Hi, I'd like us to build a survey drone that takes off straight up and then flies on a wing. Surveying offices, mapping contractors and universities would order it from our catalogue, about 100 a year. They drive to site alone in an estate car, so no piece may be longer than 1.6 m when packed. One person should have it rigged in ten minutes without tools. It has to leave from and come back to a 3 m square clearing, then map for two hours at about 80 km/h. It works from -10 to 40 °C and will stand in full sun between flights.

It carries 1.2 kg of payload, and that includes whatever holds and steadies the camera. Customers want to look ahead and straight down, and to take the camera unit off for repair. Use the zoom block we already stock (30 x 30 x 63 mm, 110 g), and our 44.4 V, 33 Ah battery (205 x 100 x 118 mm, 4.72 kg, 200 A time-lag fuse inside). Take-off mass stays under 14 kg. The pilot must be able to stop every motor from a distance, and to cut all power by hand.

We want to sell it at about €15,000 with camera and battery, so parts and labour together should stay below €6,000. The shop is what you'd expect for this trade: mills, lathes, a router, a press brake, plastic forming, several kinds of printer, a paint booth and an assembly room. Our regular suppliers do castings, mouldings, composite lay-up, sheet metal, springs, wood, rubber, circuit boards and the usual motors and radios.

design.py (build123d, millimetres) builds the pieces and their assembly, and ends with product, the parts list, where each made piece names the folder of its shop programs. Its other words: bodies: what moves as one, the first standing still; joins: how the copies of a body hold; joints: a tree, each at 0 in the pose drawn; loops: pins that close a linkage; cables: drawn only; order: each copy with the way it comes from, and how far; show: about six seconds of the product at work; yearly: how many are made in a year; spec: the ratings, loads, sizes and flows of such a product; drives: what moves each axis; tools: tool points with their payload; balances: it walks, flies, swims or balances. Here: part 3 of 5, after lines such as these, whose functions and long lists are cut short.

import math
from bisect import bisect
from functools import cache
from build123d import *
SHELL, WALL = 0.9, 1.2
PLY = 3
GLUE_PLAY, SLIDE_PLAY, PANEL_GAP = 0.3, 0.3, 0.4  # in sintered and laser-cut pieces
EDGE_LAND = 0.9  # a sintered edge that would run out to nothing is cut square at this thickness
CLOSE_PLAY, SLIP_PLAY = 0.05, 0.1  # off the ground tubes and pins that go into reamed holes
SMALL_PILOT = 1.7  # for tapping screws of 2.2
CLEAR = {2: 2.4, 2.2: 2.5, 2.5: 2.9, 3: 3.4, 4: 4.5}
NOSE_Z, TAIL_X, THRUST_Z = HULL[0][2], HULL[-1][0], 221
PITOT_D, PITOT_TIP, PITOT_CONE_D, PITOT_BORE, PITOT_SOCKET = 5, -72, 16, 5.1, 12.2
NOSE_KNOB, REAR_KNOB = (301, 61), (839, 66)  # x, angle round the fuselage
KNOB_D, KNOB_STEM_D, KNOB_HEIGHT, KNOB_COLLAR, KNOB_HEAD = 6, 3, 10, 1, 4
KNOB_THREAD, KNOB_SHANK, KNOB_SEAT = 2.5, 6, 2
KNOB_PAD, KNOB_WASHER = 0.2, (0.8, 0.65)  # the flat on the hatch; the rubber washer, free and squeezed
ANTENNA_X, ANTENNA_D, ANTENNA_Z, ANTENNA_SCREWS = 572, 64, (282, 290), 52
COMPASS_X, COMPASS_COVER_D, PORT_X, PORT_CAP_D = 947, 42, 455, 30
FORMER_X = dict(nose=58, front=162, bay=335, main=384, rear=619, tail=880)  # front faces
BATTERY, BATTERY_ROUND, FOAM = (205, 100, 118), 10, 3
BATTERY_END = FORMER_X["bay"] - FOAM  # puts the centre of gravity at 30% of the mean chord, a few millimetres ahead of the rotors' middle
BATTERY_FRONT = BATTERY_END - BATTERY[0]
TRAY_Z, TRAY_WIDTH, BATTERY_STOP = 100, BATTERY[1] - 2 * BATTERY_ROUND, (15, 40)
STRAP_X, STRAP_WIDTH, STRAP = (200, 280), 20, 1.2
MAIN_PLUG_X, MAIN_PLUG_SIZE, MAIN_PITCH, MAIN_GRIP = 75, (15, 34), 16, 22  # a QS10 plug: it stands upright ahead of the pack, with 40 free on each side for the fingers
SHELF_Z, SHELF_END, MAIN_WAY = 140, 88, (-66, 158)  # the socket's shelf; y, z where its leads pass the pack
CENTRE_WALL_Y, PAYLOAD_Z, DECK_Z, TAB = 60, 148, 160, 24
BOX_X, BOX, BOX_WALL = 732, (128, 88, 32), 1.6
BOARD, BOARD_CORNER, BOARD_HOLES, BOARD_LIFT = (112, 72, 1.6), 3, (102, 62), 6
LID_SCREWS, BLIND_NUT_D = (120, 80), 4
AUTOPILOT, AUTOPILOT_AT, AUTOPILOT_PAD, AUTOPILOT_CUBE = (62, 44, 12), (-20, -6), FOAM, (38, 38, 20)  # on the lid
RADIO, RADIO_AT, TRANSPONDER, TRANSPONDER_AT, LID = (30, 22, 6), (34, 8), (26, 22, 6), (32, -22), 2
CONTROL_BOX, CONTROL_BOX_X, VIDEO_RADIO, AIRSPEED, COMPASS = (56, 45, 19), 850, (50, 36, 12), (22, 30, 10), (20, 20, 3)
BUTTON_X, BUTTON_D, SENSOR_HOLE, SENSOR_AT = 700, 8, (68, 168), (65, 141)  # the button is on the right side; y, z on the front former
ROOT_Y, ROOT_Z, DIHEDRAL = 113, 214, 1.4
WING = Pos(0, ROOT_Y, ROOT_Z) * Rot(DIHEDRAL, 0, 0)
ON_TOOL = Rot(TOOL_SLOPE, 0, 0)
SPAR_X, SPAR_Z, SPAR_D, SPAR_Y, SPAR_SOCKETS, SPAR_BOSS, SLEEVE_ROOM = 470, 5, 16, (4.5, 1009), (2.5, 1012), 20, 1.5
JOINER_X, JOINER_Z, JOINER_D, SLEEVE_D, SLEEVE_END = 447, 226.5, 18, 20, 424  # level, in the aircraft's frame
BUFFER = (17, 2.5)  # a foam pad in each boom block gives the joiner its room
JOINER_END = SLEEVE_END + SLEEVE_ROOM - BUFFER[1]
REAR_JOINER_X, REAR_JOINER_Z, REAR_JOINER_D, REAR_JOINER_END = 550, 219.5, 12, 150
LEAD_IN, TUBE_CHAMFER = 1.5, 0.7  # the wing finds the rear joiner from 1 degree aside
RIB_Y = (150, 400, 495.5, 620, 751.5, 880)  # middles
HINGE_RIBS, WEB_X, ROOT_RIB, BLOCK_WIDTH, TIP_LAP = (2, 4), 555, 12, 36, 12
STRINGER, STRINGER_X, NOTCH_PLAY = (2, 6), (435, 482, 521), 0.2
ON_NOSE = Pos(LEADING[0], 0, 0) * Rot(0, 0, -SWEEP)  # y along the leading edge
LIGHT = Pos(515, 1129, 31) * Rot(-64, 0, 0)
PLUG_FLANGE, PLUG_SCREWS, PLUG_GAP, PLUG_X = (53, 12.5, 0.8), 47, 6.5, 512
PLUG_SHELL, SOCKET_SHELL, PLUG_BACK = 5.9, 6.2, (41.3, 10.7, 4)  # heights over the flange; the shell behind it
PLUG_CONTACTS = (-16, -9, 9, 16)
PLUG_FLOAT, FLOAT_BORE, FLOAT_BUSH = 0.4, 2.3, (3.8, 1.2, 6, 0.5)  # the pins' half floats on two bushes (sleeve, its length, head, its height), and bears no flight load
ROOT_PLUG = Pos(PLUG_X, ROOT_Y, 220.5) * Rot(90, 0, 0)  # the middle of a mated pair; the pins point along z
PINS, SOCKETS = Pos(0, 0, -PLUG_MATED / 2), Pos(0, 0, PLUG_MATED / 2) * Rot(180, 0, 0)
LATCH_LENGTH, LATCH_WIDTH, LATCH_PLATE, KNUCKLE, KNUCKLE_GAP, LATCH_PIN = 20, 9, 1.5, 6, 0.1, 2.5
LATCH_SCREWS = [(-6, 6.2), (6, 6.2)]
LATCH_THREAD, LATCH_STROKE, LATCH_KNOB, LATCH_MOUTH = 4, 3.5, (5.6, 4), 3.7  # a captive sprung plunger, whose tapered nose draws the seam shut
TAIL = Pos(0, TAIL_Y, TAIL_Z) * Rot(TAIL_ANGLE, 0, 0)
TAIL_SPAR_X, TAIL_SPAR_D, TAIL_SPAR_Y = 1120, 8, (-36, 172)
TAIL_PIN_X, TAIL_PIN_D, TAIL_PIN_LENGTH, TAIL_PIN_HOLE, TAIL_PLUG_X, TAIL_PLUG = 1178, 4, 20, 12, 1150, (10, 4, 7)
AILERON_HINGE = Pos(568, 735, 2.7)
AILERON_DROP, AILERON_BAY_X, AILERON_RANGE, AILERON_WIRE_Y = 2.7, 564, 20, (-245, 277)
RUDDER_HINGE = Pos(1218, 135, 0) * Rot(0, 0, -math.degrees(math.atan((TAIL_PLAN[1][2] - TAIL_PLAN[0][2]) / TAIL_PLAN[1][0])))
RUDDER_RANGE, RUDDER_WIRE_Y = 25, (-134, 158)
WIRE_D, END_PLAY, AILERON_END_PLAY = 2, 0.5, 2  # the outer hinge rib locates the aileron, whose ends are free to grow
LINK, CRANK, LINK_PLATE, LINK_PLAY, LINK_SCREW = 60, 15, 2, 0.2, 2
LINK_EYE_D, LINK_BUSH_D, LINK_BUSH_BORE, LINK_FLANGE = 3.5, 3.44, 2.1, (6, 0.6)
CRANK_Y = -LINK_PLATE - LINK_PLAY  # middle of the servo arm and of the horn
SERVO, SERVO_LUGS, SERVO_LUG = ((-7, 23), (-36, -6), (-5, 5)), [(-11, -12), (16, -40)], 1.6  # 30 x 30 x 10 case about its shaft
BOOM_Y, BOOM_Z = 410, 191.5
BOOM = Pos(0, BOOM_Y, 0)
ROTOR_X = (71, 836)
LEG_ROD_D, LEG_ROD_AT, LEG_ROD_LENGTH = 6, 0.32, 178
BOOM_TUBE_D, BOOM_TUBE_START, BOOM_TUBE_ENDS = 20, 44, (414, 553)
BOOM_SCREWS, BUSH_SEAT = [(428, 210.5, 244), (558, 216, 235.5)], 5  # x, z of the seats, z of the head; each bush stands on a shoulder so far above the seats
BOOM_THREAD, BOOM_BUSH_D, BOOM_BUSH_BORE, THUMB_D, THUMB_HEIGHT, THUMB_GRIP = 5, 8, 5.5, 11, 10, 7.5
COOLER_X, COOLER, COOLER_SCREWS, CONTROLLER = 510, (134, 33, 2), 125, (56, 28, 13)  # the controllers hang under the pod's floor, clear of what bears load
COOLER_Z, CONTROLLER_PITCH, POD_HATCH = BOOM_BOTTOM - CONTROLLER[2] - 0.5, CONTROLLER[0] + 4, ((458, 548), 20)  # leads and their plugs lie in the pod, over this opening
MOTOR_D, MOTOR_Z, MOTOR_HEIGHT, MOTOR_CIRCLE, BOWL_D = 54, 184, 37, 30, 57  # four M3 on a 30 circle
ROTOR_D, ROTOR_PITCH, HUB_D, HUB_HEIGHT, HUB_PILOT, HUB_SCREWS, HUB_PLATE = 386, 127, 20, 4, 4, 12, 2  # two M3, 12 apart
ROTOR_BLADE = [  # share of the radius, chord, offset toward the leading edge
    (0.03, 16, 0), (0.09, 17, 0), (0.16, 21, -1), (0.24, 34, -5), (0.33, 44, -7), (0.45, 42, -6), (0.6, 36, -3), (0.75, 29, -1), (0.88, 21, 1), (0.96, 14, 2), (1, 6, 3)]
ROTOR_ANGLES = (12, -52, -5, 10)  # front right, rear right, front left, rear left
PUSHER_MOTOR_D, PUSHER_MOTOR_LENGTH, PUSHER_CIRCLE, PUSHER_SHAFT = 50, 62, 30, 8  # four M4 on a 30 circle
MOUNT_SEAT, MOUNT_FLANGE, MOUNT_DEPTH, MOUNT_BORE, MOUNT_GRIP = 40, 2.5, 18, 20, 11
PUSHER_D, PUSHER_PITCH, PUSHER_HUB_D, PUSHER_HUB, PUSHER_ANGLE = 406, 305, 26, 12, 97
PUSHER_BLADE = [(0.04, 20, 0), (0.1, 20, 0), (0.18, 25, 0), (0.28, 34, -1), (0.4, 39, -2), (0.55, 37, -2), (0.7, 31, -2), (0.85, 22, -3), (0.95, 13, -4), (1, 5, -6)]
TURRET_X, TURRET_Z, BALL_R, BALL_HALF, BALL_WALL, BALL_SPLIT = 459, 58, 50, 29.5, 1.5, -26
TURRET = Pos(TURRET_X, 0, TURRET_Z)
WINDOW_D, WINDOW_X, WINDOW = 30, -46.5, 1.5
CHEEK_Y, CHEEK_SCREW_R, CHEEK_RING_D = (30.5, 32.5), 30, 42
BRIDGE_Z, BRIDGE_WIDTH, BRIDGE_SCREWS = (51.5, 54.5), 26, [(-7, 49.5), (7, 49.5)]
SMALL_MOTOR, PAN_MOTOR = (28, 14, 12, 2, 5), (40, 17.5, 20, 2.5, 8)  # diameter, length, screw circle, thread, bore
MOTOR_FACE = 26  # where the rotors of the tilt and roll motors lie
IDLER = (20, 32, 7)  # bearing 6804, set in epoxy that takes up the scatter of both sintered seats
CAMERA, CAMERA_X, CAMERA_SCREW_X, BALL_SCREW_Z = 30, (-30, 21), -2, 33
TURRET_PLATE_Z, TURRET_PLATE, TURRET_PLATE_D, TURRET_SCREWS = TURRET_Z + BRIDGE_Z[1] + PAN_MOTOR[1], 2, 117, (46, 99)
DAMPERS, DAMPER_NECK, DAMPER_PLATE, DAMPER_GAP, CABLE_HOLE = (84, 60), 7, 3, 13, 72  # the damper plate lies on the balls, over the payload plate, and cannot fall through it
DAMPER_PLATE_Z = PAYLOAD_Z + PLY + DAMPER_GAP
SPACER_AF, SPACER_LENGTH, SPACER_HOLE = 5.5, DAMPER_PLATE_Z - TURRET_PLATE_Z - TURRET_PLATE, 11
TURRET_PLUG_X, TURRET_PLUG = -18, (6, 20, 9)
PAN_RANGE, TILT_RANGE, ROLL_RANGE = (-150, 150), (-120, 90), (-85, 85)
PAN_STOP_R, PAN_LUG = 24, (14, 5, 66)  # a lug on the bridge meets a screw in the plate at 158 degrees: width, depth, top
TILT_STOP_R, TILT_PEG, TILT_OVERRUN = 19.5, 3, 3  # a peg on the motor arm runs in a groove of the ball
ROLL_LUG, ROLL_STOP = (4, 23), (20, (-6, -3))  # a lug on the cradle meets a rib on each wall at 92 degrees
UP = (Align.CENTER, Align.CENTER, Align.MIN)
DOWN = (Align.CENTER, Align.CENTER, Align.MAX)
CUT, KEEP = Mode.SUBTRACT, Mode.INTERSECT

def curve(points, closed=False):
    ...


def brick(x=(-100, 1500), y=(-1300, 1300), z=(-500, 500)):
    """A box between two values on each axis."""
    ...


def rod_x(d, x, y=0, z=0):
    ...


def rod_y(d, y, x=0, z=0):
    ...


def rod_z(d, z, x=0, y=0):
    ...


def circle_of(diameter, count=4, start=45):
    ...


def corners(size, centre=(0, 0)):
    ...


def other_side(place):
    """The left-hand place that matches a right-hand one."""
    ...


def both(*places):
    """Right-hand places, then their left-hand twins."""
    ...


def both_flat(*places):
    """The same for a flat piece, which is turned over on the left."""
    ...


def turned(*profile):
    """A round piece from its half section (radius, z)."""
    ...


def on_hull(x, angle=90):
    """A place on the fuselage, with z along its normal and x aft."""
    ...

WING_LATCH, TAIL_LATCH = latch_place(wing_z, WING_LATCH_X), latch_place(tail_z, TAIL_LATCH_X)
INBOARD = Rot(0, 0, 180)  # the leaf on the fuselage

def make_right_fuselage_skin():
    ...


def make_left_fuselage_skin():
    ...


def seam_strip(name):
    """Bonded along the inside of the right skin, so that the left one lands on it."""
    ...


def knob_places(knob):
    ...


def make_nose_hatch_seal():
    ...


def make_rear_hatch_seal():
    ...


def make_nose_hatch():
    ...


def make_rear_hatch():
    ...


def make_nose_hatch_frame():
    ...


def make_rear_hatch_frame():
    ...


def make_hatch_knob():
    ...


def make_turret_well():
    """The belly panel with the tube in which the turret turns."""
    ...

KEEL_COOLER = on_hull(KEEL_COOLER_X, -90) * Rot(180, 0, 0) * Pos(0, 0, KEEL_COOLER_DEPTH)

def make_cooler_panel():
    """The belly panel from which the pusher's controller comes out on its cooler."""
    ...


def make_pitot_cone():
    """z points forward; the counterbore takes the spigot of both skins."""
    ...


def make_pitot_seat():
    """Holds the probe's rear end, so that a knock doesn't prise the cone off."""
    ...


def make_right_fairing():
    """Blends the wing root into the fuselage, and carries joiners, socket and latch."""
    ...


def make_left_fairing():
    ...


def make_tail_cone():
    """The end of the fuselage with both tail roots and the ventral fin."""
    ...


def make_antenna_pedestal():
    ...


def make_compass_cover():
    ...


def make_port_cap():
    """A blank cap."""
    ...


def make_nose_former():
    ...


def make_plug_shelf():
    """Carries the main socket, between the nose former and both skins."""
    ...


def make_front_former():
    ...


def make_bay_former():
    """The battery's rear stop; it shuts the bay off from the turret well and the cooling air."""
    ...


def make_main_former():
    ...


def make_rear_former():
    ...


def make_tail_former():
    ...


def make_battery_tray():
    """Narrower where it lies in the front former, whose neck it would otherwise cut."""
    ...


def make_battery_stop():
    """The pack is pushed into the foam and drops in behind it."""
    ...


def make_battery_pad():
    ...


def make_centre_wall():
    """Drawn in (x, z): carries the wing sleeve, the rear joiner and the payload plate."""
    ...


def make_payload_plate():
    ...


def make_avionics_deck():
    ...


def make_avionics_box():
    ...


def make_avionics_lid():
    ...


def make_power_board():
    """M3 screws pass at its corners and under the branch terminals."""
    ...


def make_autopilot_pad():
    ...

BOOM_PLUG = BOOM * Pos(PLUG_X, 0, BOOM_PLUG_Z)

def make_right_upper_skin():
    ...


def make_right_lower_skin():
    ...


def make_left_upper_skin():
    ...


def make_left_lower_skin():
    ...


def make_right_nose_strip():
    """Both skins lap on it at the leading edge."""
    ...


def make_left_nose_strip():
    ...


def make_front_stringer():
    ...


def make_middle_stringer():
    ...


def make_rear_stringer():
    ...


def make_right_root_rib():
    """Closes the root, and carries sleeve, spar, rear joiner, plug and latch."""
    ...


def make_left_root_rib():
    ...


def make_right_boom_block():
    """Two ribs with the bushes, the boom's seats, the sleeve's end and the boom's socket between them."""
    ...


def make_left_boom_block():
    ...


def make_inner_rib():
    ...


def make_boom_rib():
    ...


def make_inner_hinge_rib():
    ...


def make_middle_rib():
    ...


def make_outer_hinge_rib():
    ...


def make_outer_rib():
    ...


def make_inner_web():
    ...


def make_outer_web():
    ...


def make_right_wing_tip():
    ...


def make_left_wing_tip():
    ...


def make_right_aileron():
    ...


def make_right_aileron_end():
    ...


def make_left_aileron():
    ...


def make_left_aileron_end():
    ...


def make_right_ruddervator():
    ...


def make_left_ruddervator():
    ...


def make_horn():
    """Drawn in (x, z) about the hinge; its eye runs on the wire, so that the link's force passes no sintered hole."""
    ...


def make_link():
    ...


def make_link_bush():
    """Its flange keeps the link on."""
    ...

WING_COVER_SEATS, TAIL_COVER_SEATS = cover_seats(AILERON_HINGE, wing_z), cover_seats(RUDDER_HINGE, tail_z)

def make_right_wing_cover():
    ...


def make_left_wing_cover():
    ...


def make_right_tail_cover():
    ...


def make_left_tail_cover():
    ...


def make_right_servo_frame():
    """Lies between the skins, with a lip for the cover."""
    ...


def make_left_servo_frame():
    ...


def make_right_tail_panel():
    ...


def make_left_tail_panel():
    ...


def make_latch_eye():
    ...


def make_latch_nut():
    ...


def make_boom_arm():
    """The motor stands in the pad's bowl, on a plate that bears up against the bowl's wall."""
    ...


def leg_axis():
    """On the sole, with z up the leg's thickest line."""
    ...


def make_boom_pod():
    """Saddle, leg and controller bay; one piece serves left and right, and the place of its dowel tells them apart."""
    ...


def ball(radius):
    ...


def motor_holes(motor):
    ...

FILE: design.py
def make_ball_shell():
    """The tilt motor lies on its right wall, the idler hub stands on its left, the roll motor sits in its back."""
    d, length, _, thread, bore = SMALL_MOTOR
    back = MOTOR_FACE + length
    with BuildPart() as room:
        add(ball(BALL_R - BALL_WALL))
        add(brick(y=(2 - BALL_HALF, BALL_HALF - 2)), mode=KEEP)
        add([rod_y(2 * TILT_STOP_R + 7, (MOTOR_FACE - 2, BALL_R)), rod_x(d + 2, (back, BALL_R))], mode=CUT)
        add([brick((MOTOR_FACE - 3.5, MOTOR_FACE + 1), (side * ROLL_STOP[0], side * BALL_R), ROLL_STOP[1]) for side in (1, -1)], mode=CUT)
        add([brick((BALL_SPLIT, BALL_SPLIT + 9), (-3, 3), (side * (BALL_SCREW_Z - 3), side * BALL_R)) for side in (1, -1)], mode=CUT)
    with BuildPart() as shell:
        add(ball(BALL_R))
        add(brick((BALL_SPLIT, 60), (-BALL_HALF, BALL_HALF)), mode=KEEP)
        add([rod_y(IDLER[0] + 3, (-BALL_HALF, -CHEEK_Y[0] - 0.5)), rod_y(IDLER[0] - GLUE_PLAY, (-BALL_HALF, -CHEEK_Y[0] - 0.5 - IDLER[2]))])
        add(room.part, mode=CUT)
        add([rod_y(d + 2, (MOTOR_FACE, BALL_R)), rod_y(IDLER[0] - 4, (-BALL_R, 0)), rod_y(bore, (0, BALL_R))], mode=CUT)
        add([rod_y(CLEAR[thread], (20, BALL_R), u, v) for u, v in motor_holes(SMALL_MOTOR)], mode=CUT)
        add([rod_x(4.4, (back + 2, BALL_R + 1), u, v) for u, v in motor_holes(SMALL_MOTOR)], mode=CUT)
        add([rod_x(CLEAR[thread], (20, back + 3), u, v) for u, v in motor_holes(SMALL_MOTOR)], mode=CUT)
        add([rod_x(SMALL_PILOT, (BALL_SPLIT, BALL_SPLIT + 8), z=side * BALL_SCREW_Z) for side in (1, -1)], mode=CUT)
        with BuildSketch(Plane.XZ.offset(-BALL_HALF)):
            with BuildLine() as track:
                CenterArc((0, 0), TILT_STOP_R, 90 + TILT_RANGE[0] - TILT_OVERRUN, TILT_RANGE[1] - TILT_RANGE[0] + 2 * TILT_OVERRUN)
            SlotArc(track.edge(), TILT_PEG + 0.6)
        extrude(amount=TILT_PEG, mode=CUT)
    return shell.part


def make_ball_front():
    with BuildPart() as room:
        add(ball(BALL_R - BALL_WALL))
        add(brick((WINDOW_X + WINDOW + 1.2, 0), (2 - BALL_HALF, BALL_HALF - 2)), mode=KEEP)
        add([brick((-BALL_R, 0), (-3.5, 3.5), (side * (BALL_SCREW_Z - 3.5), side * BALL_R)) for side in (1, -1)], mode=CUT)
    with BuildPart() as front:
        add(ball(BALL_R))
        add(brick((-60, BALL_SPLIT), (-BALL_HALF, BALL_HALF)), mode=KEEP)
        add(room.part, mode=CUT)
        add([rod_x(WINDOW_D + GLUE_PLAY, (-60, WINDOW_X + WINDOW)), rod_x(WINDOW_D - 3, (-60, 0))], mode=CUT)
        for side in (1, -1):
            add([rod_x(CLEAR[2.2], (-60, 0), z=side * BALL_SCREW_Z), rod_x(4.6, (-60, BALL_SPLIT - 3), z=side * BALL_SCREW_Z)], mode=CUT)
    return front.part


def make_camera_cradle():
    d, _, _, thread, bore = SMALL_MOTOR
    half = CAMERA / 2
    with BuildPart() as cradle:
        add(brick((CAMERA_SCREW_X - 5, MOTOR_FACE), (-8, 8), (-half - 2, half + 2)))
        add(brick((-50, MOTOR_FACE - 2), z=(-half, half)), mode=CUT)
        add(brick((MOTOR_FACE - 3, MOTOR_FACE), (-ROLL_LUG[0] / 2, ROLL_LUG[0] / 2), (half + 1, ROLL_LUG[1])))
        add([rod_x(bore, (0, 50)), rod_z(CLEAR[2], (-30, 30), CAMERA_SCREW_X), *(rod_x(CLEAR[thread], (0, 50), u, v) for u, v in motor_holes(SMALL_MOTOR))], mode=CUT)
    return cradle.part


CHEEK_SCREWS, CHEEK_POST = circle_of(2 * CHEEK_SCREW_R, 2, 0), 35.5


def yoke_arm(housing_d, housing_end, holes):
    """A slice of the ball with a land round its rim and a neck up to the bridge, drawn on the +y side."""
    inner, outer = CHEEK_Y
    with BuildPart() as arm:
        add(ball(BALL_R))
        add(rod_y(2 * math.sqrt(BALL_R ** 2 - (inner + EDGE_LAND) ** 2), CHEEK_Y), mode=KEEP)
        add([brick((-BRIDGE_WIDTH / 2, BRIDGE_WIDTH / 2), CHEEK_Y, (0, BRIDGE_Z[1])), brick((-BRIDGE_WIDTH / 2, BRIDGE_WIDTH / 2), (inner, outer + 1.5), (38, BRIDGE_Z[1]))])
        add([rod_y(housing_d, (inner, housing_end)), *(rod_y(5.5, (inner, CHEEK_POST), u, v) for u, v in CHEEK_SCREWS)])
        add([*holes, *(rod_y(SMALL_PILOT, (0, 50), u, v) for u, v in CHEEK_SCREWS), *(rod_y(CLEAR[2.2], (0, 50), u, v) for u, v in BRIDGE_SCREWS)], mode=CUT)
        add(brick((-2.5, 2.5), (0, 50), (40, BRIDGE_Z[1] - 2)), mode=CUT)  # cable way
    return arm.part


def make_motor_arm():
    d, length, _, thread, bore = SMALL_MOTOR
    floor = MOTOR_FACE + length
    with BuildPart() as arm:
        add(yoke_arm(d + 5, floor + 2, [rod_y(d + 2, (0, floor)), rod_y(bore, (0, 50)), *(rod_y(CLEAR[thread], (0, 50), u, v) for u, v in motor_holes(SMALL_MOTOR))]))
        add(rod_y(TILT_PEG, (BALL_HALF - TILT_PEG + 0.6, CHEEK_Y[1]), z=TILT_STOP_R))
    return arm.part


def make_idler_arm():
    floor = CHEEK_Y[0] + 0.5 + IDLER[2]
    return yoke_arm(IDLER[1] + 4, floor + 1.5, [rod_y(IDLER[1] + GLUE_PLAY, (0, floor)), rod_y(IDLER[1] - 3, (0, 50))])


def make_cheek():
    with BuildPart() as room:
        add(ball(BALL_R - WALL))
        add([rod_y(6.6, (CHEEK_POST, 50), u, v) for u, v in CHEEK_SCREWS], mode=CUT)
    with BuildPart() as cheek:
        add(ball(BALL_R))
        add(brick(y=(CHEEK_Y[1], 60)), mode=KEEP)
        add(room.part, mode=CUT)
        for u, v in CHEEK_SCREWS:
            add([rod_y(CLEAR[2.2], (0, 50), u, v), rod_y(4.6, (CHEEK_POST + 1.5, 50), u, v)], mode=CUT)
        with Locations(Pos(0, math.sqrt(BALL_R ** 2 - (CHEEK_RING_D / 2) ** 2) + 0.3, 0) * Rot(90, 0, 0)):
            Torus(CHEEK_RING_D / 2, 0.6, mode=CUT)
        add(brick((-2.5, 2.5), (0, CHEEK_Y[1] + 3.5), (30, 50)), mode=CUT)  # cable way
    return cheek.part


def make_yoke_bridge():
    d, _, _, thread, bore = PAN_MOTOR
    bottom, top = BRIDGE_Z
    with BuildPart() as bridge:
        add([rod_z(d, BRIDGE_Z), brick((-BRIDGE_WIDTH / 2, BRIDGE_WIDTH / 2), (-CHEEK_Y[0], CHEEK_Y[0]), BRIDGE_Z)])
        add([brick((-BRIDGE_WIDTH / 2, BRIDGE_WIDTH / 2), (side * 22, side * CHEEK_Y[0]), (46, top)) for side in (1, -1)])
        with Locations((0, PAN_STOP_R, top)):
            Box(*PAN_LUG[:2], PAN_LUG[2] - top, align=UP)
        add([rod_z(bore, (0, top)), brick((-2.5, 2.5), (-CHEEK_Y[0], CHEEK_Y[0]), (0, top - 1)), *(rod_z(CLEAR[thread], (0, top), u, v) for u, v in motor_holes(PAN_MOTOR))], mode=CUT)
        add([rod_y(SMALL_PILOT, (side * 21, side * 40), u, v) for u, v in BRIDGE_SCREWS for side in (1, -1)], mode=CUT)
    return bridge.part


def make_turret_plate():
    _, _, _, thread, bore = PAN_MOTOR
    with BuildPart() as plate:
        with BuildSketch():
            Circle(TURRET_PLATE_D / 2)
            Circle(bore / 2 + 2.5, mode=CUT)
            with Locations(*motor_holes(PAN_MOTOR)):
                Circle(CLEAR[thread] / 2, mode=CUT)
            with Locations(*corners(TURRET_SCREWS)):
                Circle(CLEAR[3] / 2, mode=CUT)
            with Locations((0, -PAN_STOP_R)):
                Circle(1.5, mode=CUT)
            with Locations(*circle_of(74, 8, 22.5)):
                Circle(11, mode=CUT)
        extrude(amount=TURRET_PLATE)
    return plate.part


def make_damper_plate():
    with BuildPart() as plate:
        with BuildSketch():
            RectangleRounded(DAMPERS[0] + 16, TURRET_SCREWS[1] + 11, 24)
            Circle(CABLE_HOLE / 2 + 4, mode=CUT)
            with Locations(*corners(DAMPERS)):
                Circle(DAMPER_NECK / 2, mode=CUT)
            with Locations(*corners(TURRET_SCREWS)):
                Circle(CLEAR[3] / 2, mode=CUT)
        extrude(amount=DAMPER_PLATE)
    return plate.part


# ================================================================ bought parts
def tube(outer, inner, length):
    return turned((inner / 2, 0), (outer / 2, 0), (outer / 2, length), (inner / 2, length))


def block(length, width, height, radius=2):
    with BuildPart() as unit:
        with BuildSketch():
            RectangleRounded(length, width, radius)
        extrude(amount=height)
    return unit.part


SCREW_HEADS = {  # standard and thread: head diameter, height, diameter of the top, key
    ("ISO4762", 2): (3.8, 2, 3.5, 1.5), ("ISO4762", 2.5): (4.5, 2.5, 4.1, 2), ("ISO4762", 3): (5.5, 3, 5, 2.5), ("ISO4762", 4): (7, 4, 6.4, 3),
    ("ISO7380", 2.5): (4.7, 1.4, 2.4, 1.5), ("ISO7380", 3): (5.7, 1.65, 3, 2), ("TAPPING", 2.2): (4.2, 1.8, 2.8, 1.4)}


@cache
def make_screw(name):
    """From its name, such as ISO4762 M3x12."""
    standard, size = name.split()
    d, length = map(float, size.lstrip("M").split("x"))
    head, height, top, key = SCREW_HEADS[standard, d]
    point = 0.8 * d if standard == "TAPPING" else 0.12 * d
    with BuildPart() as screw:
        add(turned((0, -length), (max(d / 2 - point, 0.1 * d), -length), (d / 2, point - length), (d / 2, 0), (head / 2, 0), (head / 2, height - min((head - top) / 2, 0.8 * height)),
                   (top / 2, height), (0, height)))
        with BuildSketch(Plane.XY.offset(height)):
            RegularPolygon(key / 2, 6, major_radius=False)
        extrude(amount=-0.55 * height, mode=CUT)
    return screw.part


def make_insert(thread, length):
    return turned((thread / 2, -length), (thread / 2 + 0.5, -length), (thread / 2 + 0.5, 0), (thread / 2, 0))


def make_blind_nut():
    return turned((1.5, -1), (4.5, -1), (4.5, 0), (BLIND_NUT_D / 2, 0), (BLIND_NUT_D / 2, PLY - 0.2), (1.5, PLY - 0.2))


def make_pusher_nut():
    with BuildPart() as nut:
        with BuildSketch():
            RegularPolygon(6.5, 6, major_radius=False)
        extrude(amount=6.8)
        add(rod_z(12, (6.8, 9.2)))
        Hole(PUSHER_SHAFT / 2)
    return nut.part


def dowel(d, length):
    r, end = d / 2, d / 10
    return turned((0, 0), (r - end, 0), (r, end), (r, length - end), (r - end, length), (0, length))


def make_latch_barrel():
    """z points aft from the leaf's end; the spring inside is not drawn."""
    bore, r, end = (LATCH_PIN + CLOSE_PLAY) / 2, LATCH_THREAD / 2, LATCH_LENGTH / 2 - 0.5
    return turned((bore, -1.2), (LATCH_KNOB[0] / 2, -1.2), (LATCH_KNOB[0] / 2, 0), (r, 0), (r, end), (bore, end))


def make_latch_pin():
    r, knob, tip = (LATCH_PIN - CLOSE_PLAY) / 2, LATCH_KNOB[0] / 2, LATCH_LENGTH / 2 + LATCH_STROKE - 0.3
    back = -1.2 - LATCH_KNOB[1]
    return turned((0, back), (knob - 0.4, back), (knob, back + 0.4), (knob, back + 1.6), (r + 0.6, back + 2.4), (r + 0.6, -1.2), (r, -1.2), (r, tip - 1.4), (r - 0.5, tip), (0, tip))


def make_float_bush():
    sleeve, length, head, height = FLOAT_BUSH
    return turned((FLOAT_BORE / 2, 0), (sleeve / 2, 0), (sleeve / 2, length), (head / 2, length), (head / 2, length + height), (FLOAT_BORE / 2, length + height))


def make_spacer():
    with BuildPart() as spacer:
        with BuildSketch():
            RegularPolygon(SPACER_AF / 2, 6, major_radius=False)
        extrude(amount=SPACER_LENGTH)
        add([rod_z(3, ends) for ends in ((0, 9), (SPACER_LENGTH - 9, SPACER_LENGTH))], mode=CUT)
    return spacer.part


def make_turret_connector(plug):
    """A latching pair; the socket stands on z = 0."""
    length, width, height = TURRET_PLUG
    with BuildPart() as half:
        if plug:
            add([brick((1 - length / 2, length / 2 - 1), (1 - width / 2, width / 2 - 1), (height - 5, height)), brick((-length / 2, length / 2), (-width / 2, width / 2), (height, 2 * height))])
        else:
            Box(*TURRET_PLUG, align=UP)
            with Locations((0, 0, height)):
                Box(length - 2, width - 2, 5, align=DOWN, mode=CUT)
    return half.part


# ---------------------------------------------------------------- outrunners: z from the mounting face along the shaft
BASE, BELL_TOP, MOTOR_BEARING = 6, 8, (15, 5)  # heights of base and end bell; outside and width of the bearings


def outrunner_base(d, tube_top, circle, thread):
    with BuildPart() as base:
        Cylinder(d / 2 - 2, BASE, align=UP)
        Cylinder(MOTOR_BEARING[0] / 2 + 2, tube_top, align=UP)
        Hole(MOTOR_BEARING[0] / 2 - 1)
        add([rod_z(MOTOR_BEARING[0], (z, z + MOTOR_BEARING[1] + extra)) for z, extra in ((0, 2), (tube_top - MOTOR_BEARING[1], 0))], mode=CUT)
        with Locations(*circle_of(circle)):
            Hole(thread / 2)
    return base.part


def outrunner_stator(d, z):
    """Laminations with 24 wound teeth."""
    hub, tip = MOTOR_BEARING[0] / 2 + 2, d / 2 - 4
    with BuildPart() as stator:
        with BuildSketch(Plane.XY.offset(z[0])):
            Circle(tip)
            with PolarLocations(tip, 24):
                Rectangle(16, 1.4, mode=CUT)
            Circle(hub, mode=CUT)
        extrude(amount=z[1] - z[0])
    return stator.part


def outrunner_ring(d, z):
    """Steel ring with 28 magnets."""
    with BuildPart() as ring:
        with BuildSketch(Plane.XY.offset(z[0])):
            Circle(d / 2)
            Circle(d / 2 - 3.5, mode=CUT)
            with PolarLocations(d / 2 - 3.5, 28):
                Rectangle(4, 1, mode=CUT)
        extrude(amount=z[1] - z[0])
    return ring.part


LIFT_RING = (BASE + 1, MOTOR_HEIGHT - BELL_TOP)
PUSHER_RING = (BASE + 1, PUSHER_MOTOR_LENGTH - 22)


def make_lift_motor_base():
    return outrunner_base(MOTOR_D, LIFT_RING[1], MOTOR_CIRCLE, 3)


def make_lift_motor_stator():
    return outrunner_stator(MOTOR_D, (LIFT_RING[0] + 2, LIFT_RING[1] - 1))


def make_lift_motor_ring():
    return outrunner_ring(MOTOR_D, LIFT_RING)


def make_motor_bearing():
    return turned((3.05, 0), (4.4, 0), (4.4, 0.4), (6.3, 0.4), (6.3, 0), (7.5, 0), (7.5, 5), (6.3, 5), (6.3, 4.6), (4.4, 4.6), (4.4, 5), (3.05, 5))


def make_lift_motor_bell():
    r, rim, top = MOTOR_D / 2, LIFT_RING[1], MOTOR_HEIGHT
    with BuildPart() as bell:
        add(turned((0, 0.6), (4.2, 0.6), (4.2, 1.9), (3, 1.9), (3, rim + 0.1), (4.2, rim + 0.1), (4.2, rim + 1), (r - 3, rim + 1), (r - 3, rim), (r, rim), (r, top - 4.5), (r - 1.5, top - 3),
                   (HUB_D / 2 + 1, top - 2), (HUB_D / 2, top), (HUB_PILOT / 2, top), (HUB_PILOT / 2, top + 3), (0, top + 3)))
        add([rod_z(3, (top - 6, top), side * HUB_SCREWS / 2) for side in (1, -1)], mode=CUT)
        with Locations((0, 0, rim + 1.6)):
            with PolarLocations(r - 2, 6):
                Box(10, 18, 1.8, mode=CUT)  # vents round the rim
    return bell.part


def make_pusher_motor_base():
    return outrunner_base(PUSHER_MOTOR_D, PUSHER_RING[1], PUSHER_CIRCLE, 4)


def make_pusher_motor_stator():
    return outrunner_stator(PUSHER_MOTOR_D, (PUSHER_RING[0] + 2, PUSHER_RING[1] - 1))


def make_pusher_motor_ring():
    return outrunner_ring(PUSHER_MOTOR_D, PUSHER_RING)


def make_pusher_motor_bell():
    r, rim, top, shaft = PUSHER_MOTOR_D / 2, PUSHER_RING[1], PUSHER_MOTOR_LENGTH, PUSHER_SHAFT / 2
    with BuildPart() as bell:
        add(turned((0, 0.6), (4.2, 0.6), (4.2, 1.9), (3, 1.9), (3, rim + 0.1), (4.2, rim + 0.1), (4.2, rim + 1), (r - 3, rim + 1), (r - 3, rim), (r, rim), (r, rim + 4), (r - 5, rim + 11),
                   (11, rim + 14), (11, top), (shaft, top), (shaft, top + PUSHER_HUB + 13), (0, top + PUSHER_HUB + 13)))
        with Locations((0, 0, top)):
            with PolarLocations(9, 24):
                Box(6, 1, 1, mode=CUT)  # serrations, which bite into the propeller's hub
    return bell.part


def propeller(diameter, pitch, blade, hub_d, hub_height, hand, holes):
    """Two blades along x on a hub that stands on z = 0; hand 1 turns anticlockwise and pulls toward +z."""
    sections = []
    for share, chord, lead in blade:
        r = share * diameter / 2
        angle = max(min(math.degrees(math.atan(pitch / (2 * math.pi * r))), 100 * share - 6), 0)
        thick = min(max(hub_height * (1.1 - 2.2 * share), 0.045 * chord + 0.6), hub_height - 0.4)
        plane = Plane((r, hand * lead, hub_height / 2), x_dir=Vector(0, 1, 0).rotate(Axis.X, hand * angle), z_dir=(1, 0, 0))
        oval = [plane.from_local_coords((-hand * chord / 2 * math.cos(a), thick / 2 * math.sin(a), 0)) for a in (math.radians(15 + 30 * k) for k in range(12))]
        sections.append(Wire([curve(oval), Edge.make_line(oval[-1], oval[0])]))
    with BuildPart() as part:
        Cylinder(hub_d / 2, hub_height, align=UP)
        with PolarLocations(0, 2):
            add(Solid.make_loft(sections))
        add([rod_z(d, (-1, hub_height + 1), x) for x, d in holes], mode=CUT)
    return part.part


def make_lift_propeller(hand):
    return propeller(ROTOR_D, ROTOR_PITCH, ROTOR_BLADE, HUB_D, HUB_HEIGHT, hand, [(0, HUB_PILOT + 0.05), (HUB_SCREWS / 2, 3.2), (-HUB_SCREWS / 2, 3.2)])


def make_pusher_propeller():
    """It turns clockwise as seen from behind; shaft and nut have a left-hand thread, which its drag tightens."""
    return propeller(PUSHER_D, PUSHER_PITCH, PUSHER_BLADE, PUSHER_HUB_D, PUSHER_HUB, 1, [(0, PUSHER_SHAFT + 0.05)])


# ---------------------------------------------------------------- servos, in (x, y) about the shaft, which lies along y
def make_servo_case():
    with BuildPart() as case:
        add(brick(*SERVO))
        with BuildSketch():
            (x1, y1), (x2, y2) = SERVO_LUGS
            with Locations((x1 + 2, y1)):
                SlotCenterToCenter(4, 6)
            with Locations((x2, y2 + 2)):
                SlotCenterToCenter(4, 6, rotation=90)
            with Locations(*SERVO_LUGS):
                Circle(CLEAR[2.2] / 2, mode=CUT)
        extrude(amount=SERVO_LUG / 2, both=True)
        add(rod_y(5.1, (SERVO[1][1] - 5, 0)), mode=CUT)
    return case.part


def make_servo_arm():
    """Output shaft and arm; the arm points along +x."""
    with BuildPart() as arm:
        with BuildSketch(Plane.XZ.offset(-CRANK_Y)):
            with Locations((CRANK / 2, 0)):
                SlotCenterToCenter(CRANK, 6)
            Circle(4)
            with Locations((CRANK, 0)):
                Circle(LINK_SCREW / 2, mode=CUT)
        extrude(amount=LINK_PLATE / 2, both=True)
        add([rod_y(5, (SERVO[1][1] - 4.9, CRANK_Y)), rod_y(7, (SERVO[1][1] + 0.1, CRANK_Y))])
    return arm.part


# ---------------------------------------------------------------- turret units: the rotor's face is z = 0, the stator's is z = length
def make_gimbal_rotor(motor):
    d, length, circle, thread, bore = motor
    with BuildPart() as rotor:
        add(turned((bore / 2, 0), (d / 2, 0), (d / 2, length - 5), (d / 2 - 2.5, length - 5), (d / 2 - 2.5, 4), (bore / 2 + 1, 4), (bore / 2 + 1, length - 1), (bore / 2, length - 1)))
        add([rod_z(thread, (0, 4), u, v) for u, v in circle_of(circle)], mode=CUT)
    return rotor.part


def make_gimbal_stator(motor):
    d, length, circle, thread, bore = motor
    with BuildPart() as stator:
        add(turned((bore / 2 + 1.05, 4.1), (d / 2 - 3, 4.1), (d / 2 - 3, length - 4.6), (d / 2, length - 4.6), (d / 2, length), (bore / 2, length), (bore / 2, length - 0.9), (bore / 2 + 1.05, length - 0.9)))
        add([rod_z(thread, (length - 5, length), u, v) for u, v in circle_of(circle)], mode=CUT)
    return stator.part


def make_camera():
    with BuildPart() as camera:
        with BuildSketch(Plane.YZ.offset(CAMERA_X[0])):
            RectangleRounded(CAMERA, CAMERA, 5)
        extrude(amount=CAMERA_X[1] - CAMERA_X[0])
        add(rod_x(24, (WINDOW_X + 4.5, CAMERA_X[0])))
        add([rod_z(2, (side * (CAMERA / 2 - 4), side * CAMERA), CAMERA_SCREW_X) for side in (1, -1)], mode=CUT)
    return camera.part


def make_damper():
    """Stands on the payload plate's upper face."""
    gap, neck = DAMPER_GAP, DAMPER_NECK / 2
    outside = [(4.6, -PLY - 1.2), (4.6, -PLY), (neck, -PLY), (neck, 0), (5, 0), (6.8, 0.22 * gap), (7.5, gap / 2), (6.8, 0.78 * gap), (5, gap), (neck, gap),
               (neck, gap + DAMPER_PLATE), (4.6, gap + DAMPER_PLATE), (4.6, gap + DAMPER_PLATE + 1.2)]
    return turned(*outside, (2, outside[-1][1]), (2, gap - 1), (5.5, gap / 2), (2, 1), (2, outside[0][1]))


def make_control_box():
    with BuildPart() as box:
        add(block(*CONTROL_BOX))
        add(block(CONTROL_BOX[0], CONTROL_BOX[1] + 14, 1.5))
    return box.part


# ---------------------------------------------------------------- plugs, battery and avionics
def make_dsub(pins):
    """The flange's back is z = 0."""
    length, width, flange = PLUG_FLANGE
    with BuildPart() as half:
        add(block(length, width, flange, 1))
        Box(*PLUG_BACK, align=DOWN)
        add([rod_z(5, (-9, 0), x) for x in PLUG_CONTACTS])
        Box(9, 6, 7, align=DOWN)
        with BuildSketch(Plane.XY.offset(flange)):
            RectangleRounded(40, 9.2, 2.5) if pins else RectangleRounded(38.9, 8.1, 2)
            if pins:
                RectangleRounded(39.1, 8.3, 2.1, mode=CUT)
            with Locations(*[(x, 0) for x in PLUG_CONTACTS]):
                Circle(1.8, mode=Mode.ADD if pins else CUT)
        extrude(amount=PLUG_SHELL if pins else SOCKET_SHELL)
        with GridLocations(PLUG_SCREWS, 0, 2, 1):
            Hole(FLOAT_BUSH[0] / 2 + PLUG_FLOAT if pins else 1.55)
    return half.part


def make_tail_plug(pins):
    """The mating face is y = 0."""
    length, width, depth = TAIL_PLUG
    with BuildPart() as half:
        add(brick((-length / 2, length / 2), (0, depth if pins else -depth), (-width / 2, width / 2)))
        add([rod_y(1.2, (-4, 0), x) for x in (-2.54, 0, 2.54)], mode=Mode.ADD if pins else CUT)
    return half.part


def make_main_socket():
    """QS10 socket in a panel holder, on the shelf's upper face; its leads leave sideways."""
    thickness, width = MAIN_PLUG_SIZE
    with BuildPart() as socket:
        add(block(thickness + 5, width + 8, 2, 3))
        Box(thickness, width, 22, align=DOWN)
        with Locations((0, 0, -9)):
            Box(thickness - 2, width - 2, 11, align=UP, mode=CUT)
    return socket.part


def make_main_plug():
    thickness, width = MAIN_PLUG_SIZE
    with BuildPart() as plug:
        with Locations((0, 0, -9)):
            Box(thickness - 1.96, width - 1.96, 11, align=UP)
        with Locations((0, 0, 2)):
            Box(thickness, width, MAIN_GRIP, align=UP)
    return plug.part


def make_arming_button():
    return turned((0, -12), (BUTTON_D / 2, -12), (BUTTON_D / 2, 0), (5.5, 0), (5.5, 1.5), (3, 1.5), (3, 4.5), (0, 4.5))


def make_battery():
    with BuildPart() as pack:
        Box(*BATTERY, align=(Align.MAX, Align.CENTER, Align.MIN))
        fillet(pack.edges().filter_by(Axis.X), BATTERY_ROUND)
    return pack.part


def make_strap():
    with BuildPart() as strap:
        with BuildSketch(Plane.YZ) as band:
            Rectangle(BATTERY[1], BATTERY[2] + PLY, align=(Align.CENTER, Align.MIN))
            fillet(band.vertices().group_by(Axis.Y)[-1], BATTERY_ROUND)
            inner = band.face()
            offset(amount=STRAP)
            add(inner, mode=CUT)
        extrude(amount=STRAP_WIDTH / 2, both=True)
    return strap.part


def make_autopilot():
    with BuildPart() as unit:
        add(block(*AUTOPILOT))
        with Locations((0, 0, AUTOPILOT[2])):
            add(block(*AUTOPILOT_CUBE, 3))
    return unit.part


def make_antenna():
    r, height = ANTENNA_D / 2, ANTENNA_Z[1] - ANTENNA_Z[0]
    with BuildPart() as antenna:
        add(turned((0, 0), (r, 0), (r, height - 1.5), (r - 1.5, height), (0, height)))
        with GridLocations(0, ANTENNA_SCREWS, 1, 2):
            Hole(CLEAR[2.2] / 2)
    return antenna.part


def make_pitot():
    """z points forward from the cone's base; two hose stubs at its rear."""
    r, length = PITOT_D / 2, -PITOT_TIP
    with BuildPart() as probe:
        add(turned((0, -18), (r, -18), (r, length - 3), (1.2, length), (0.6, length), (0.6, length - 20), (0, length - 20)))
        add([rod_z(1.8, (-26, -18), y=side * 1.3) for side in (1, -1)])
    return probe.part


def make_light():
    return turned((0, -8), (2.5, -8), (2.5, -2), (1.8, -0.6), (0, 0))


# ================================================================ places; right-hand copies come first
HERE, LEFT_WING, LEFT_TAIL = Location(), other_side(WING), other_side(TAIL)
ALONG_X, ALONG_Y, FORWARD, OVER, UPRIGHT = Rot(0, 90, 0), Rot(-90, 0, 0), Rot(0, -90, 0), Rot(180, 0, 0), Rot(90, 0, 0)
FLAPS = [WING * AILERON_HINGE, TAIL * RUDDER_HINGE]
LATCHES = [WING * WING_LATCH, TAIL * TAIL_LATCH]
LATCH_NUTS, LATCH_EYES = both(*LATCHES), both(*(place * INBOARD for place in LATCHES))
PLUNGERS = [place * Pos(-LATCH_LENGTH / 2, 0, KNUCKLE / 2) * ALONG_X for place in LATCH_NUTS]
KNOBS = knob_places(NOSE_KNOB) + knob_places(REAR_KNOB)
PLUG_PINS, PLUG_SOCKETS = (both(ROOT_PLUG * half, BOOM_PLUG * half) for half in (PINS, SOCKETS))
MOTORS = both(*(BOOM * Pos(x, 0, MOTOR_Z) for x in ROTOR_X))
BELLS = [place * Rot(0, 0, angle) for place, angle in zip(MOTORS, ROTOR_ANGLES)]
HUBS = [place * Pos(0, 0, MOTOR_HEIGHT) for place in BELLS]
MOUNT = Pos(TAIL_X, 0, THRUST_Z) * ALONG_X
PUSHER = MOUNT * Pos(0, 0, MOUNT_FLANGE)
PUSHER_WASHER = PUSHER * Pos(0, 0, PUSHER_MOTOR_LENGTH + PUSHER_HUB)
NOSE = Pos(0, 0, NOSE_Z) * FORWARD
MAIN_SOCKET = Pos(MAIN_PLUG_X, 0, SHELF_Z + PLY)
SENSOR = Pos(FORMER_X["front"], *SENSOR_AT) * FORWARD * Rot(0, 0, 90)
COOLERS = [*both(BOOM * Pos(COOLER_X, 0, COOLER_Z)), KEEL_COOLER]
CONTROL = Pos(CONTROL_BOX_X, 0, DECK_Z + PLY)
AVIONICS = Pos(BOX_X, 0, DECK_Z + PLY)
ON_BOARD, ON_LID = AVIONICS * Pos(0, 0, BOARD_LIFT + BOARD[2]), AVIONICS * Pos(0, 0, BOX[2] + LID)
PAN, TILT, ROLL = TURRET * Pos(0, 0, BRIDGE_Z[1]), TURRET * Pos(0, MOTOR_FACE, 0) * ALONG_Y, TURRET * Pos(MOTOR_FACE, 0, 0) * ALONG_X
TURRET_SIDES = [TURRET, TURRET * Rot(0, 0, 180)]
IDLER_SEAT = TURRET * Pos(0, -CHEEK_Y[0] - 0.5, 0) * UPRIGHT
TURRET_TOP, DAMPER_TOP = Pos(TURRET_X, 0, TURRET_PLATE_Z), Pos(TURRET_X, 0, DAMPER_PLATE_Z)
TUBES = {  # pultruded and roll-wrapped carbon, ground where it slides: outside, bore, length
    "Wing spar": (SPAR_D - SLIP_PLAY, SPAR_D - 2, SPAR_Y[1] - SPAR_Y[0]), "Centre sleeve": (SLEEVE_D, JOINER_D, 2 * (ROOT_Y - 1)), "Wing sleeve": (SLEEVE_D - SLIP_PLAY, JOINER_D, SLEEVE_END - ROOT_Y),
    "Main joiner": (JOINER_D - SLIP_PLAY, JOINER_D - 4, 2 * JOINER_END), "Rear joiner": (REAR_JOINER_D - CLOSE_PLAY, REAR_JOINER_D - 2, 2 * REAR_JOINER_END - 1),
    "Front boom tube": (BOOM_TUBE_D, BOOM_TUBE_D - 2, BOOM_TUBE_ENDS[0] - ROTOR_X[0] - BOOM_TUBE_START),
    "Rear boom tube": (BOOM_TUBE_D, BOOM_TUBE_D - 2, ROTOR_X[1] - BOOM_TUBE_START - BOOM_TUBE_ENDS[1]), "Tail spar": (TAIL_SPAR_D - CLOSE_PLAY, TAIL_SPAR_D - 4, TAIL_SPAR_Y[1] - TAIL_SPAR_Y[0])}
# Screws in metal go in with medium thread locker; the boom screws, which are undone in the field, with a locking compound that can be used again.
SCREWS = {
    "Latch screw": "TAPPING 2.2x9.5", "Plug screw": "TAPPING 2.2x9.5", "Antenna screw": "TAPPING 2.2x13", "Board screw": "ISO4762 M3x12",
    "Lid screw": "TAPPING 2.2x6.5", "Servo screw": "TAPPING 2.2x6.5", "Cover screw": "TAPPING 2.2x6.5", "Link screw": "ISO4762 M2x5", "Motor screw": "ISO7380 M3x8",
    "Propeller screw": "ISO7380 M3x10", "Cooler screw": "TAPPING 2.2x6.5", "Guard screw": "TAPPING 2.2x9.5", "Pusher motor screw": "ISO4762 M4x16", "Mount screw": "ISO7380 M3x8", "Turret screw": "ISO7380 M3x8",
    "Pan screw": "ISO7380 M2.5x6", "Gimbal screw": "ISO4762 M2x5", "Camera screw": "ISO4762 M2x5", "Bridge screw": "TAPPING 2.2x9.5", "Cheek screw": "TAPPING 2.2x6.5",
    "Front screw": "TAPPING 2.2x9.5", "Spacer screw": "ISO7380 M3x8", "Stop screw": "ISO4762 M3x12"}


def former_place(name):
    return Plane.YZ.offset(FORMER_X[name]).location


def rib_places(number):
    return both_flat(WING * Pos(0, RIB_Y[number], 0) * UPRIGHT)


def on_flaps(*places):
    """The same places at each of the two right-hand servos."""
    return [hinge * place for hinge in FLAPS for place in places]

def motor_screws(place, motor, rotor_wall, stator_wall):
    """Four screws into the rotor of a gimbal motor, then four into its stator."""
    ends = (Pos(0, 0, -rotor_wall) * OVER, Pos(0, 0, motor[1] + stator_wall))
    return [place * end * Pos(u, v) for end in ends for u, v in motor_holes(motor)]


def copies(places, piece):
    return [place * piece for place in places]


def screws(name, places):
    return copies(places, make_screw(SCREWS[name]))


def carbon(name, places, chamfer=0.0):
    """A tube that is pushed home in the field has its ends chamfered."""
    outer, bore, length = TUBES[name]
    r, hole = outer / 2, bore / 2
    ends = [(r - chamfer, 0), (r, 2 * chamfer), (r, length - 2 * chamfer), (r - chamfer, length)] if chamfer else [(r, 0), (r, length)]
    return copies(places, turned((hole, 0), *ends, (hole, length)))


def stringer_places(number):
    return both_flat(WING * Plane.YZ.offset(STRINGER_X[number]).location)


def hinge_wires(hinge, ends):
    return copies(both(hinge * Pos(0, ends[0], 0) * ALONG_Y), rod_z(WIRE_D, (0, ends[1] - ends[0])))


if __name__ == "__main__":
    assembly = Compound(children=[
        HERE * make_right_fuselage_skin(),  # Right fuselage skin-1
        HERE * make_left_fuselage_skin(),  # Left fuselage skin-1
        HERE * make_tail_cone(),  # Tail cone-1
        HERE * make_right_fairing(),  # Right fairing-1
        HERE * make_left_fairing(),  # Left fairing-1
        HERE * make_turret_well(),  # Turret well-1
        HERE * make_cooler_panel(),  # Cooler panel-1
        HERE * seam_strip("Front crown strip"),  # Front crown strip-1
        HERE * seam_strip("Rear crown strip"),  # Rear crown strip-1
        HERE * seam_strip("Front keel strip"),  # Front keel strip-1
        HERE * seam_strip("Middle keel strip"),  # Middle keel strip-1
        HERE * seam_strip("Rear keel strip"),  # Rear keel strip-1
        HERE * make_nose_hatch_frame(),  # Nose hatch frame-1
        HERE * make_rear_hatch_frame(),  # Rear hatch frame-1
        HERE * make_nose_hatch_seal(),  # Nose hatch seal-1
        HERE * make_rear_hatch_seal(),  # Rear hatch seal-1
        HERE * make_nose_hatch(),  # Nose hatch-1
        HERE * make_rear_hatch(),  # Rear hatch-1
        *copies([place * Pos(0, 0, KNOB_PAD + KNOB_WASHER[1]) for place in KNOBS], make_hatch_knob()),  # Hatch knob
        *copies([place * Pos(0, 0, KNOB_PAD) for place in KNOBS], tube(KNOB_D, KNOB_THREAD, KNOB_WASHER[0])),  # Knob washer
        *copies([place * Pos(0, 0, -KNOB_SEAT) for place in KNOBS], make_insert(KNOB_THREAD, 4)),  # Hatch insert
        NOSE * make_pitot_cone(),  # Pitot cone-1
        HERE * make_pitot_seat(),  # Pitot seat-1
        NOSE * make_pitot(),  # Pitot probe-1
        HERE * make_antenna_pedestal(),  # Antenna pedestal-1
        Pos(ANTENNA_X, 0, ANTENNA_Z[0]) * make_antenna(),  # Antenna-1
        *screws("Antenna screw", both(Pos(ANTENNA_X, ANTENNA_SCREWS / 2, ANTENNA_Z[1]))),  # Antenna screw
        HERE * make_compass_cover(),  # Compass cover-1
        on_hull(COMPASS_X) * Pos(0, 0, 5 - WALL - COMPASS[2]) * block(*COMPASS),  # Compass-1
        HERE * make_port_cap(),  # Port cap-1
        former_place("nose") * make_nose_former(),  # Nose former-1
        former_place("front") * make_front_former(),  # Front former-1
        former_place("bay") * make_bay_former(),  # Bay former-1
        former_place("main") * make_main_former(),  # Main former-1
        former_place("rear") * make_rear_former(),  # Rear former-1
        former_place("tail") * make_tail_former(),  # Tail former-1
        Pos(0, 0, SHELF_Z) * make_plug_shelf(),  # Plug shelf-1
        Pos(0, 0, TRAY_Z) * make_battery_tray(),  # Battery tray-1
        Pos(BATTERY_FRONT, 0, TRAY_Z + PLY) * make_battery_stop(),  # Battery stop-1
        former_place("bay") * Pos(0, MAIN_WAY[1], -FOAM) * make_battery_pad(),  # Battery pad-1
        *copies([Pos(0, y, 0) * UPRIGHT for y in (CENTRE_WALL_Y + PLY, -CENTRE_WALL_Y)], make_centre_wall()),  # Centre wall
        Pos(0, 0, PAYLOAD_Z) * make_payload_plate(),  # Payload plate-1
        Pos(0, 0, DECK_Z) * make_avionics_deck(),  # Avionics deck-1
        *carbon("Centre sleeve", [Pos(JOINER_X, 1 - ROOT_Y, JOINER_Z) * ALONG_Y]),  # Centre sleeve
        *carbon("Main joiner", [Pos(JOINER_X, -JOINER_END, JOINER_Z) * ALONG_Y], TUBE_CHAMFER),  # Main joiner
        *carbon("Rear joiner", [Pos(REAR_JOINER_X, 0.5 - REAR_JOINER_END, REAR_JOINER_Z) * ALONG_Y], TUBE_CHAMFER),  # Rear joiner

        Pos(BATTERY_END, 0, TRAY_Z + PLY) * make_battery(),  # Battery-1
        *copies([Pos(x, 0, TRAY_Z) for x in STRAP_X], make_strap()),  # Battery strap
        MAIN_SOCKET * make_main_socket(),  # Main socket-1
        MAIN_SOCKET * make_main_plug(),  # Battery plug-1
        on_hull(BUTTON_X, 0) * make_arming_button(),  # Arming button-1
        SENSOR * block(*AIRSPEED),  # Airspeed sensor-1
        AVIONICS * make_avionics_box(),  # Avionics box-1
        AVIONICS * Pos(0, 0, BOARD_LIFT) * make_power_board(),  # Power board-1
        *screws("Board screw", [ON_BOARD * Pos(*at) for at in corners(BOARD_HOLES)]),  # Board screw
        *copies([AVIONICS * Pos(*at, -PLY) for at in corners(BOARD_HOLES)], make_blind_nut()),  # Blind nut
        AVIONICS * Pos(0, 0, BOX[2]) * make_avionics_lid(),  # Avionics lid-1
        *screws("Lid screw", [ON_LID * Pos(*at) for at in corners(LID_SCREWS)]),  # Lid screw
        ON_LID * Pos(*AUTOPILOT_AT) * make_autopilot_pad(),  # Autopilot pad-1
        ON_LID * Pos(*AUTOPILOT_AT, AUTOPILOT_PAD) * make_autopilot(),  # Autopilot-1
        ON_LID * Pos(*RADIO_AT) * block(*RADIO),  # Data radio-1
        ON_LID * Pos(*TRANSPONDER_AT) * block(*TRANSPONDER),  # Traffic receiver-1
        KEEL_COOLER * block(*CONTROLLER),  # Pusher controller-1
        CONTROL * Pos(0, 0, CONTROL_BOX[2]) * block(*VIDEO_RADIO),  # Video radio-1

        WING * ON_TOOL.inverse() * make_right_upper_skin(),  # Right upper skin-1
        WING * ON_TOOL.inverse() * make_right_lower_skin(),  # Right lower skin-1
        WING * ON_NOSE * make_right_nose_strip(),  # Right nose strip-1
        WING * make_right_root_rib(),  # Right root rib-1
        WING * make_right_boom_block(),  # Right boom block-1
        WING * make_right_servo_frame(),  # Right servo frame-1
        WING * make_right_wing_cover(),  # Right wing cover-1
        WING * make_right_wing_tip(),  # Right wing tip-1
        FLAPS[0] * make_right_aileron(),  # Right aileron-1
        FLAPS[0] * make_right_aileron_end(),  # Right aileron end-1
        other_side(WING * ON_TOOL.inverse()) * make_left_upper_skin(),  # Left upper skin-1
        other_side(WING * ON_TOOL.inverse()) * make_left_lower_skin(),  # Left lower skin-1
        other_side(WING * ON_NOSE) * make_left_nose_strip(),  # Left nose strip-1
        LEFT_WING * make_left_root_rib(),  # Left root rib-1
        LEFT_WING * make_left_boom_block(),  # Left boom block-1
        LEFT_WING * make_left_servo_frame(),  # Left servo frame-1
        LEFT_WING * make_left_wing_cover(),  # Left wing cover-1
        LEFT_WING * make_left_wing_tip(),  # Left wing tip-1
        other_side(FLAPS[0]) * make_left_aileron(),  # Left aileron-1
        other_side(FLAPS[0]) * make_left_aileron_end(),  # Left aileron end-1
        *copies(rib_places(0), make_inner_rib()),  # Inner rib
        *copies(rib_places(1), make_boom_rib()),  # Boom rib
        *copies(rib_places(2), make_inner_hinge_rib()),  # Inner hinge rib
        *copies(rib_places(3), make_middle_rib()),  # Middle rib
        *copies(rib_places(4), make_outer_hinge_rib()),  # Outer hinge rib
        *copies(rib_places(5), make_outer_rib()),  # Outer rib
        *copies(both_flat(WING * Plane.YZ.offset(WEB_X + PLY / 2).location), make_inner_web()),  # Inner web
        *copies(both_flat(WING * Plane.YZ.offset(WEB_X + PLY / 2).location), make_outer_web()),  # Outer web
        *copies(stringer_places(0), make_front_stringer()),  # Front stringer
        *copies(stringer_places(1), make_middle_stringer()),  # Middle stringer
        *copies(stringer_places(2), make_rear_stringer()),  # Rear stringer
        *carbon("Wing spar", both(WING * Pos(SPAR_X, SPAR_Y[0], SPAR_Z) * ALONG_Y)),  # Wing spar
        *carbon("Wing sleeve", both(Pos(JOINER_X, ROOT_Y, JOINER_Z) * ALONG_Y)),  # Wing sleeve
        *copies(both(Pos(JOINER_X, JOINER_END, JOINER_Z) * ALONG_Y), rod_z(BUFFER[0], (0, BUFFER[1]))),  # Joiner buffer
        *hinge_wires(FLAPS[0], AILERON_WIRE_Y),  # Aileron wire
        *copies(both(WING * LIGHT), make_light()),  # Navigation light
        *copies(PLUG_PINS, make_dsub(True)),  # Plug
        *copies(PLUG_SOCKETS, make_dsub(False)),  # Socket
        *copies([place * Pos(x, 0, 0) for place in PLUG_PINS for x in (-PLUG_SCREWS / 2, PLUG_SCREWS / 2)], make_float_bush()),  # Float bush
        *screws("Plug screw", [place * Pos(x, 0, z) for places, z in ((PLUG_PINS, FLOAT_BUSH[1] + FLOAT_BUSH[3]), (PLUG_SOCKETS, PLUG_FLANGE[2]))
                               for place in places for x in (-PLUG_SCREWS / 2, PLUG_SCREWS / 2)]),  # Plug screw
        *copies(LATCH_EYES, make_latch_eye()),  # Latch eye
        *copies(LATCH_NUTS, make_latch_nut()),  # Latch nut
        *screws("Latch screw", [place * Pos(*at, LATCH_PLATE) for place in LATCH_EYES + LATCH_NUTS for at in LATCH_SCREWS]),  # Latch screw
        *copies(PLUNGERS, make_latch_barrel()),  # Latch barrel
        *copies(PLUNGERS, make_latch_pin()),  # Latch pin

        TAIL * make_right_tail_panel(),  # Right tail panel-1
        TAIL * make_right_tail_cover(),  # Right tail cover-1
        FLAPS[1] * make_right_ruddervator(),  # Right ruddervator-1
        LEFT_TAIL * make_left_tail_panel(),  # Left tail panel-1
        LEFT_TAIL * make_left_tail_cover(),  # Left tail cover-1
        other_side(FLAPS[1]) * make_left_ruddervator(),  # Left ruddervator-1
        *hinge_wires(FLAPS[1], RUDDER_WIRE_Y),  # Ruddervator wire
        *carbon("Tail spar", both(TAIL * Pos(TAIL_SPAR_X, TAIL_SPAR_Y[0], 0) * ALONG_Y), TUBE_CHAMFER),  # Tail spar
        *copies(both(TAIL * Pos(TAIL_PIN_X, -TAIL_PIN_LENGTH / 2, 0) * ALONG_Y), dowel(TAIL_PIN_D, TAIL_PIN_LENGTH)),  # Tail pin
        *copies(both_flat(TAIL * Pos(TAIL_PLUG_X, 0, 0)), make_tail_plug(True)),  # Tail plug
        *copies(both_flat(TAIL * Pos(TAIL_PLUG_X, 0, 0)), make_tail_plug(False)),  # Tail socket

        *copies(both_flat(*on_flaps(Pos(-LINK, 0, 0))), make_servo_case()),  # Servo
        *copies(both_flat(*on_flaps(Pos(-LINK, 0, 0) * ALONG_X)), make_servo_arm()),  # Servo arm
        *screws("Servo screw", both(*on_flaps(*(Pos(x - LINK, y, -SERVO_LUG / 2) * OVER for x, y in SERVO_LUGS)))),  # Servo screw
        *screws("Cover screw", both(*(hinge * Pos(seat) * OVER for hinge, seats in zip(FLAPS, (WING_COVER_SEATS, TAIL_COVER_SEATS)) for seat in seats))),  # Cover screw
        *copies(both_flat(*on_flaps(Pos(0, CRANK_Y, 0) * UPRIGHT)), make_horn()),  # Horn
        *copies(both_flat(*on_flaps(Pos(-LINK / 2, 0, -CRANK) * UPRIGHT)), make_link()),  # Link
        *copies(both(*on_flaps(*(Pos(x, -LINK_PLATE / 2 - LINK_PLAY, -CRANK) * ALONG_Y for x in (-LINK, 0)))), make_link_bush()),  # Link bush
        *screws("Link screw", both(*on_flaps(*(Pos(x, LINK_PLATE / 2 + LINK_PLAY + LINK_FLANGE[1], -CRANK) * ALONG_Y for x in (-LINK, 0))))),  # Link screw

        *copies(both(BOOM), make_boom_pod()),  # Boom pod
        *copies(both(*(BOOM * Pos(x, 0, BOOM_Z) * Rot(0, 0, turn) for x, turn in zip(ROTOR_X, (0, 180)))), make_boom_arm()),  # Boom arm
        *carbon("Front boom tube", both(BOOM * Pos(BOOM_TUBE_ENDS[0], 0, BOOM_Z) * FORWARD)),  # Front boom tube
        *carbon("Rear boom tube", both(BOOM * Pos(BOOM_TUBE_ENDS[1], 0, BOOM_Z) * ALONG_X)),  # Rear boom tube
        *copies(both(*(BOOM * Pos(x, 0, z) for x, z, _ in BOOM_SCREWS)), make_insert(BOOM_THREAD, 8)),  # Boom insert
        *copies(both(BOOM * leg_axis()), rod_z(LEG_ROD_D, (0, LEG_ROD_LENGTH))),  # Leg rod
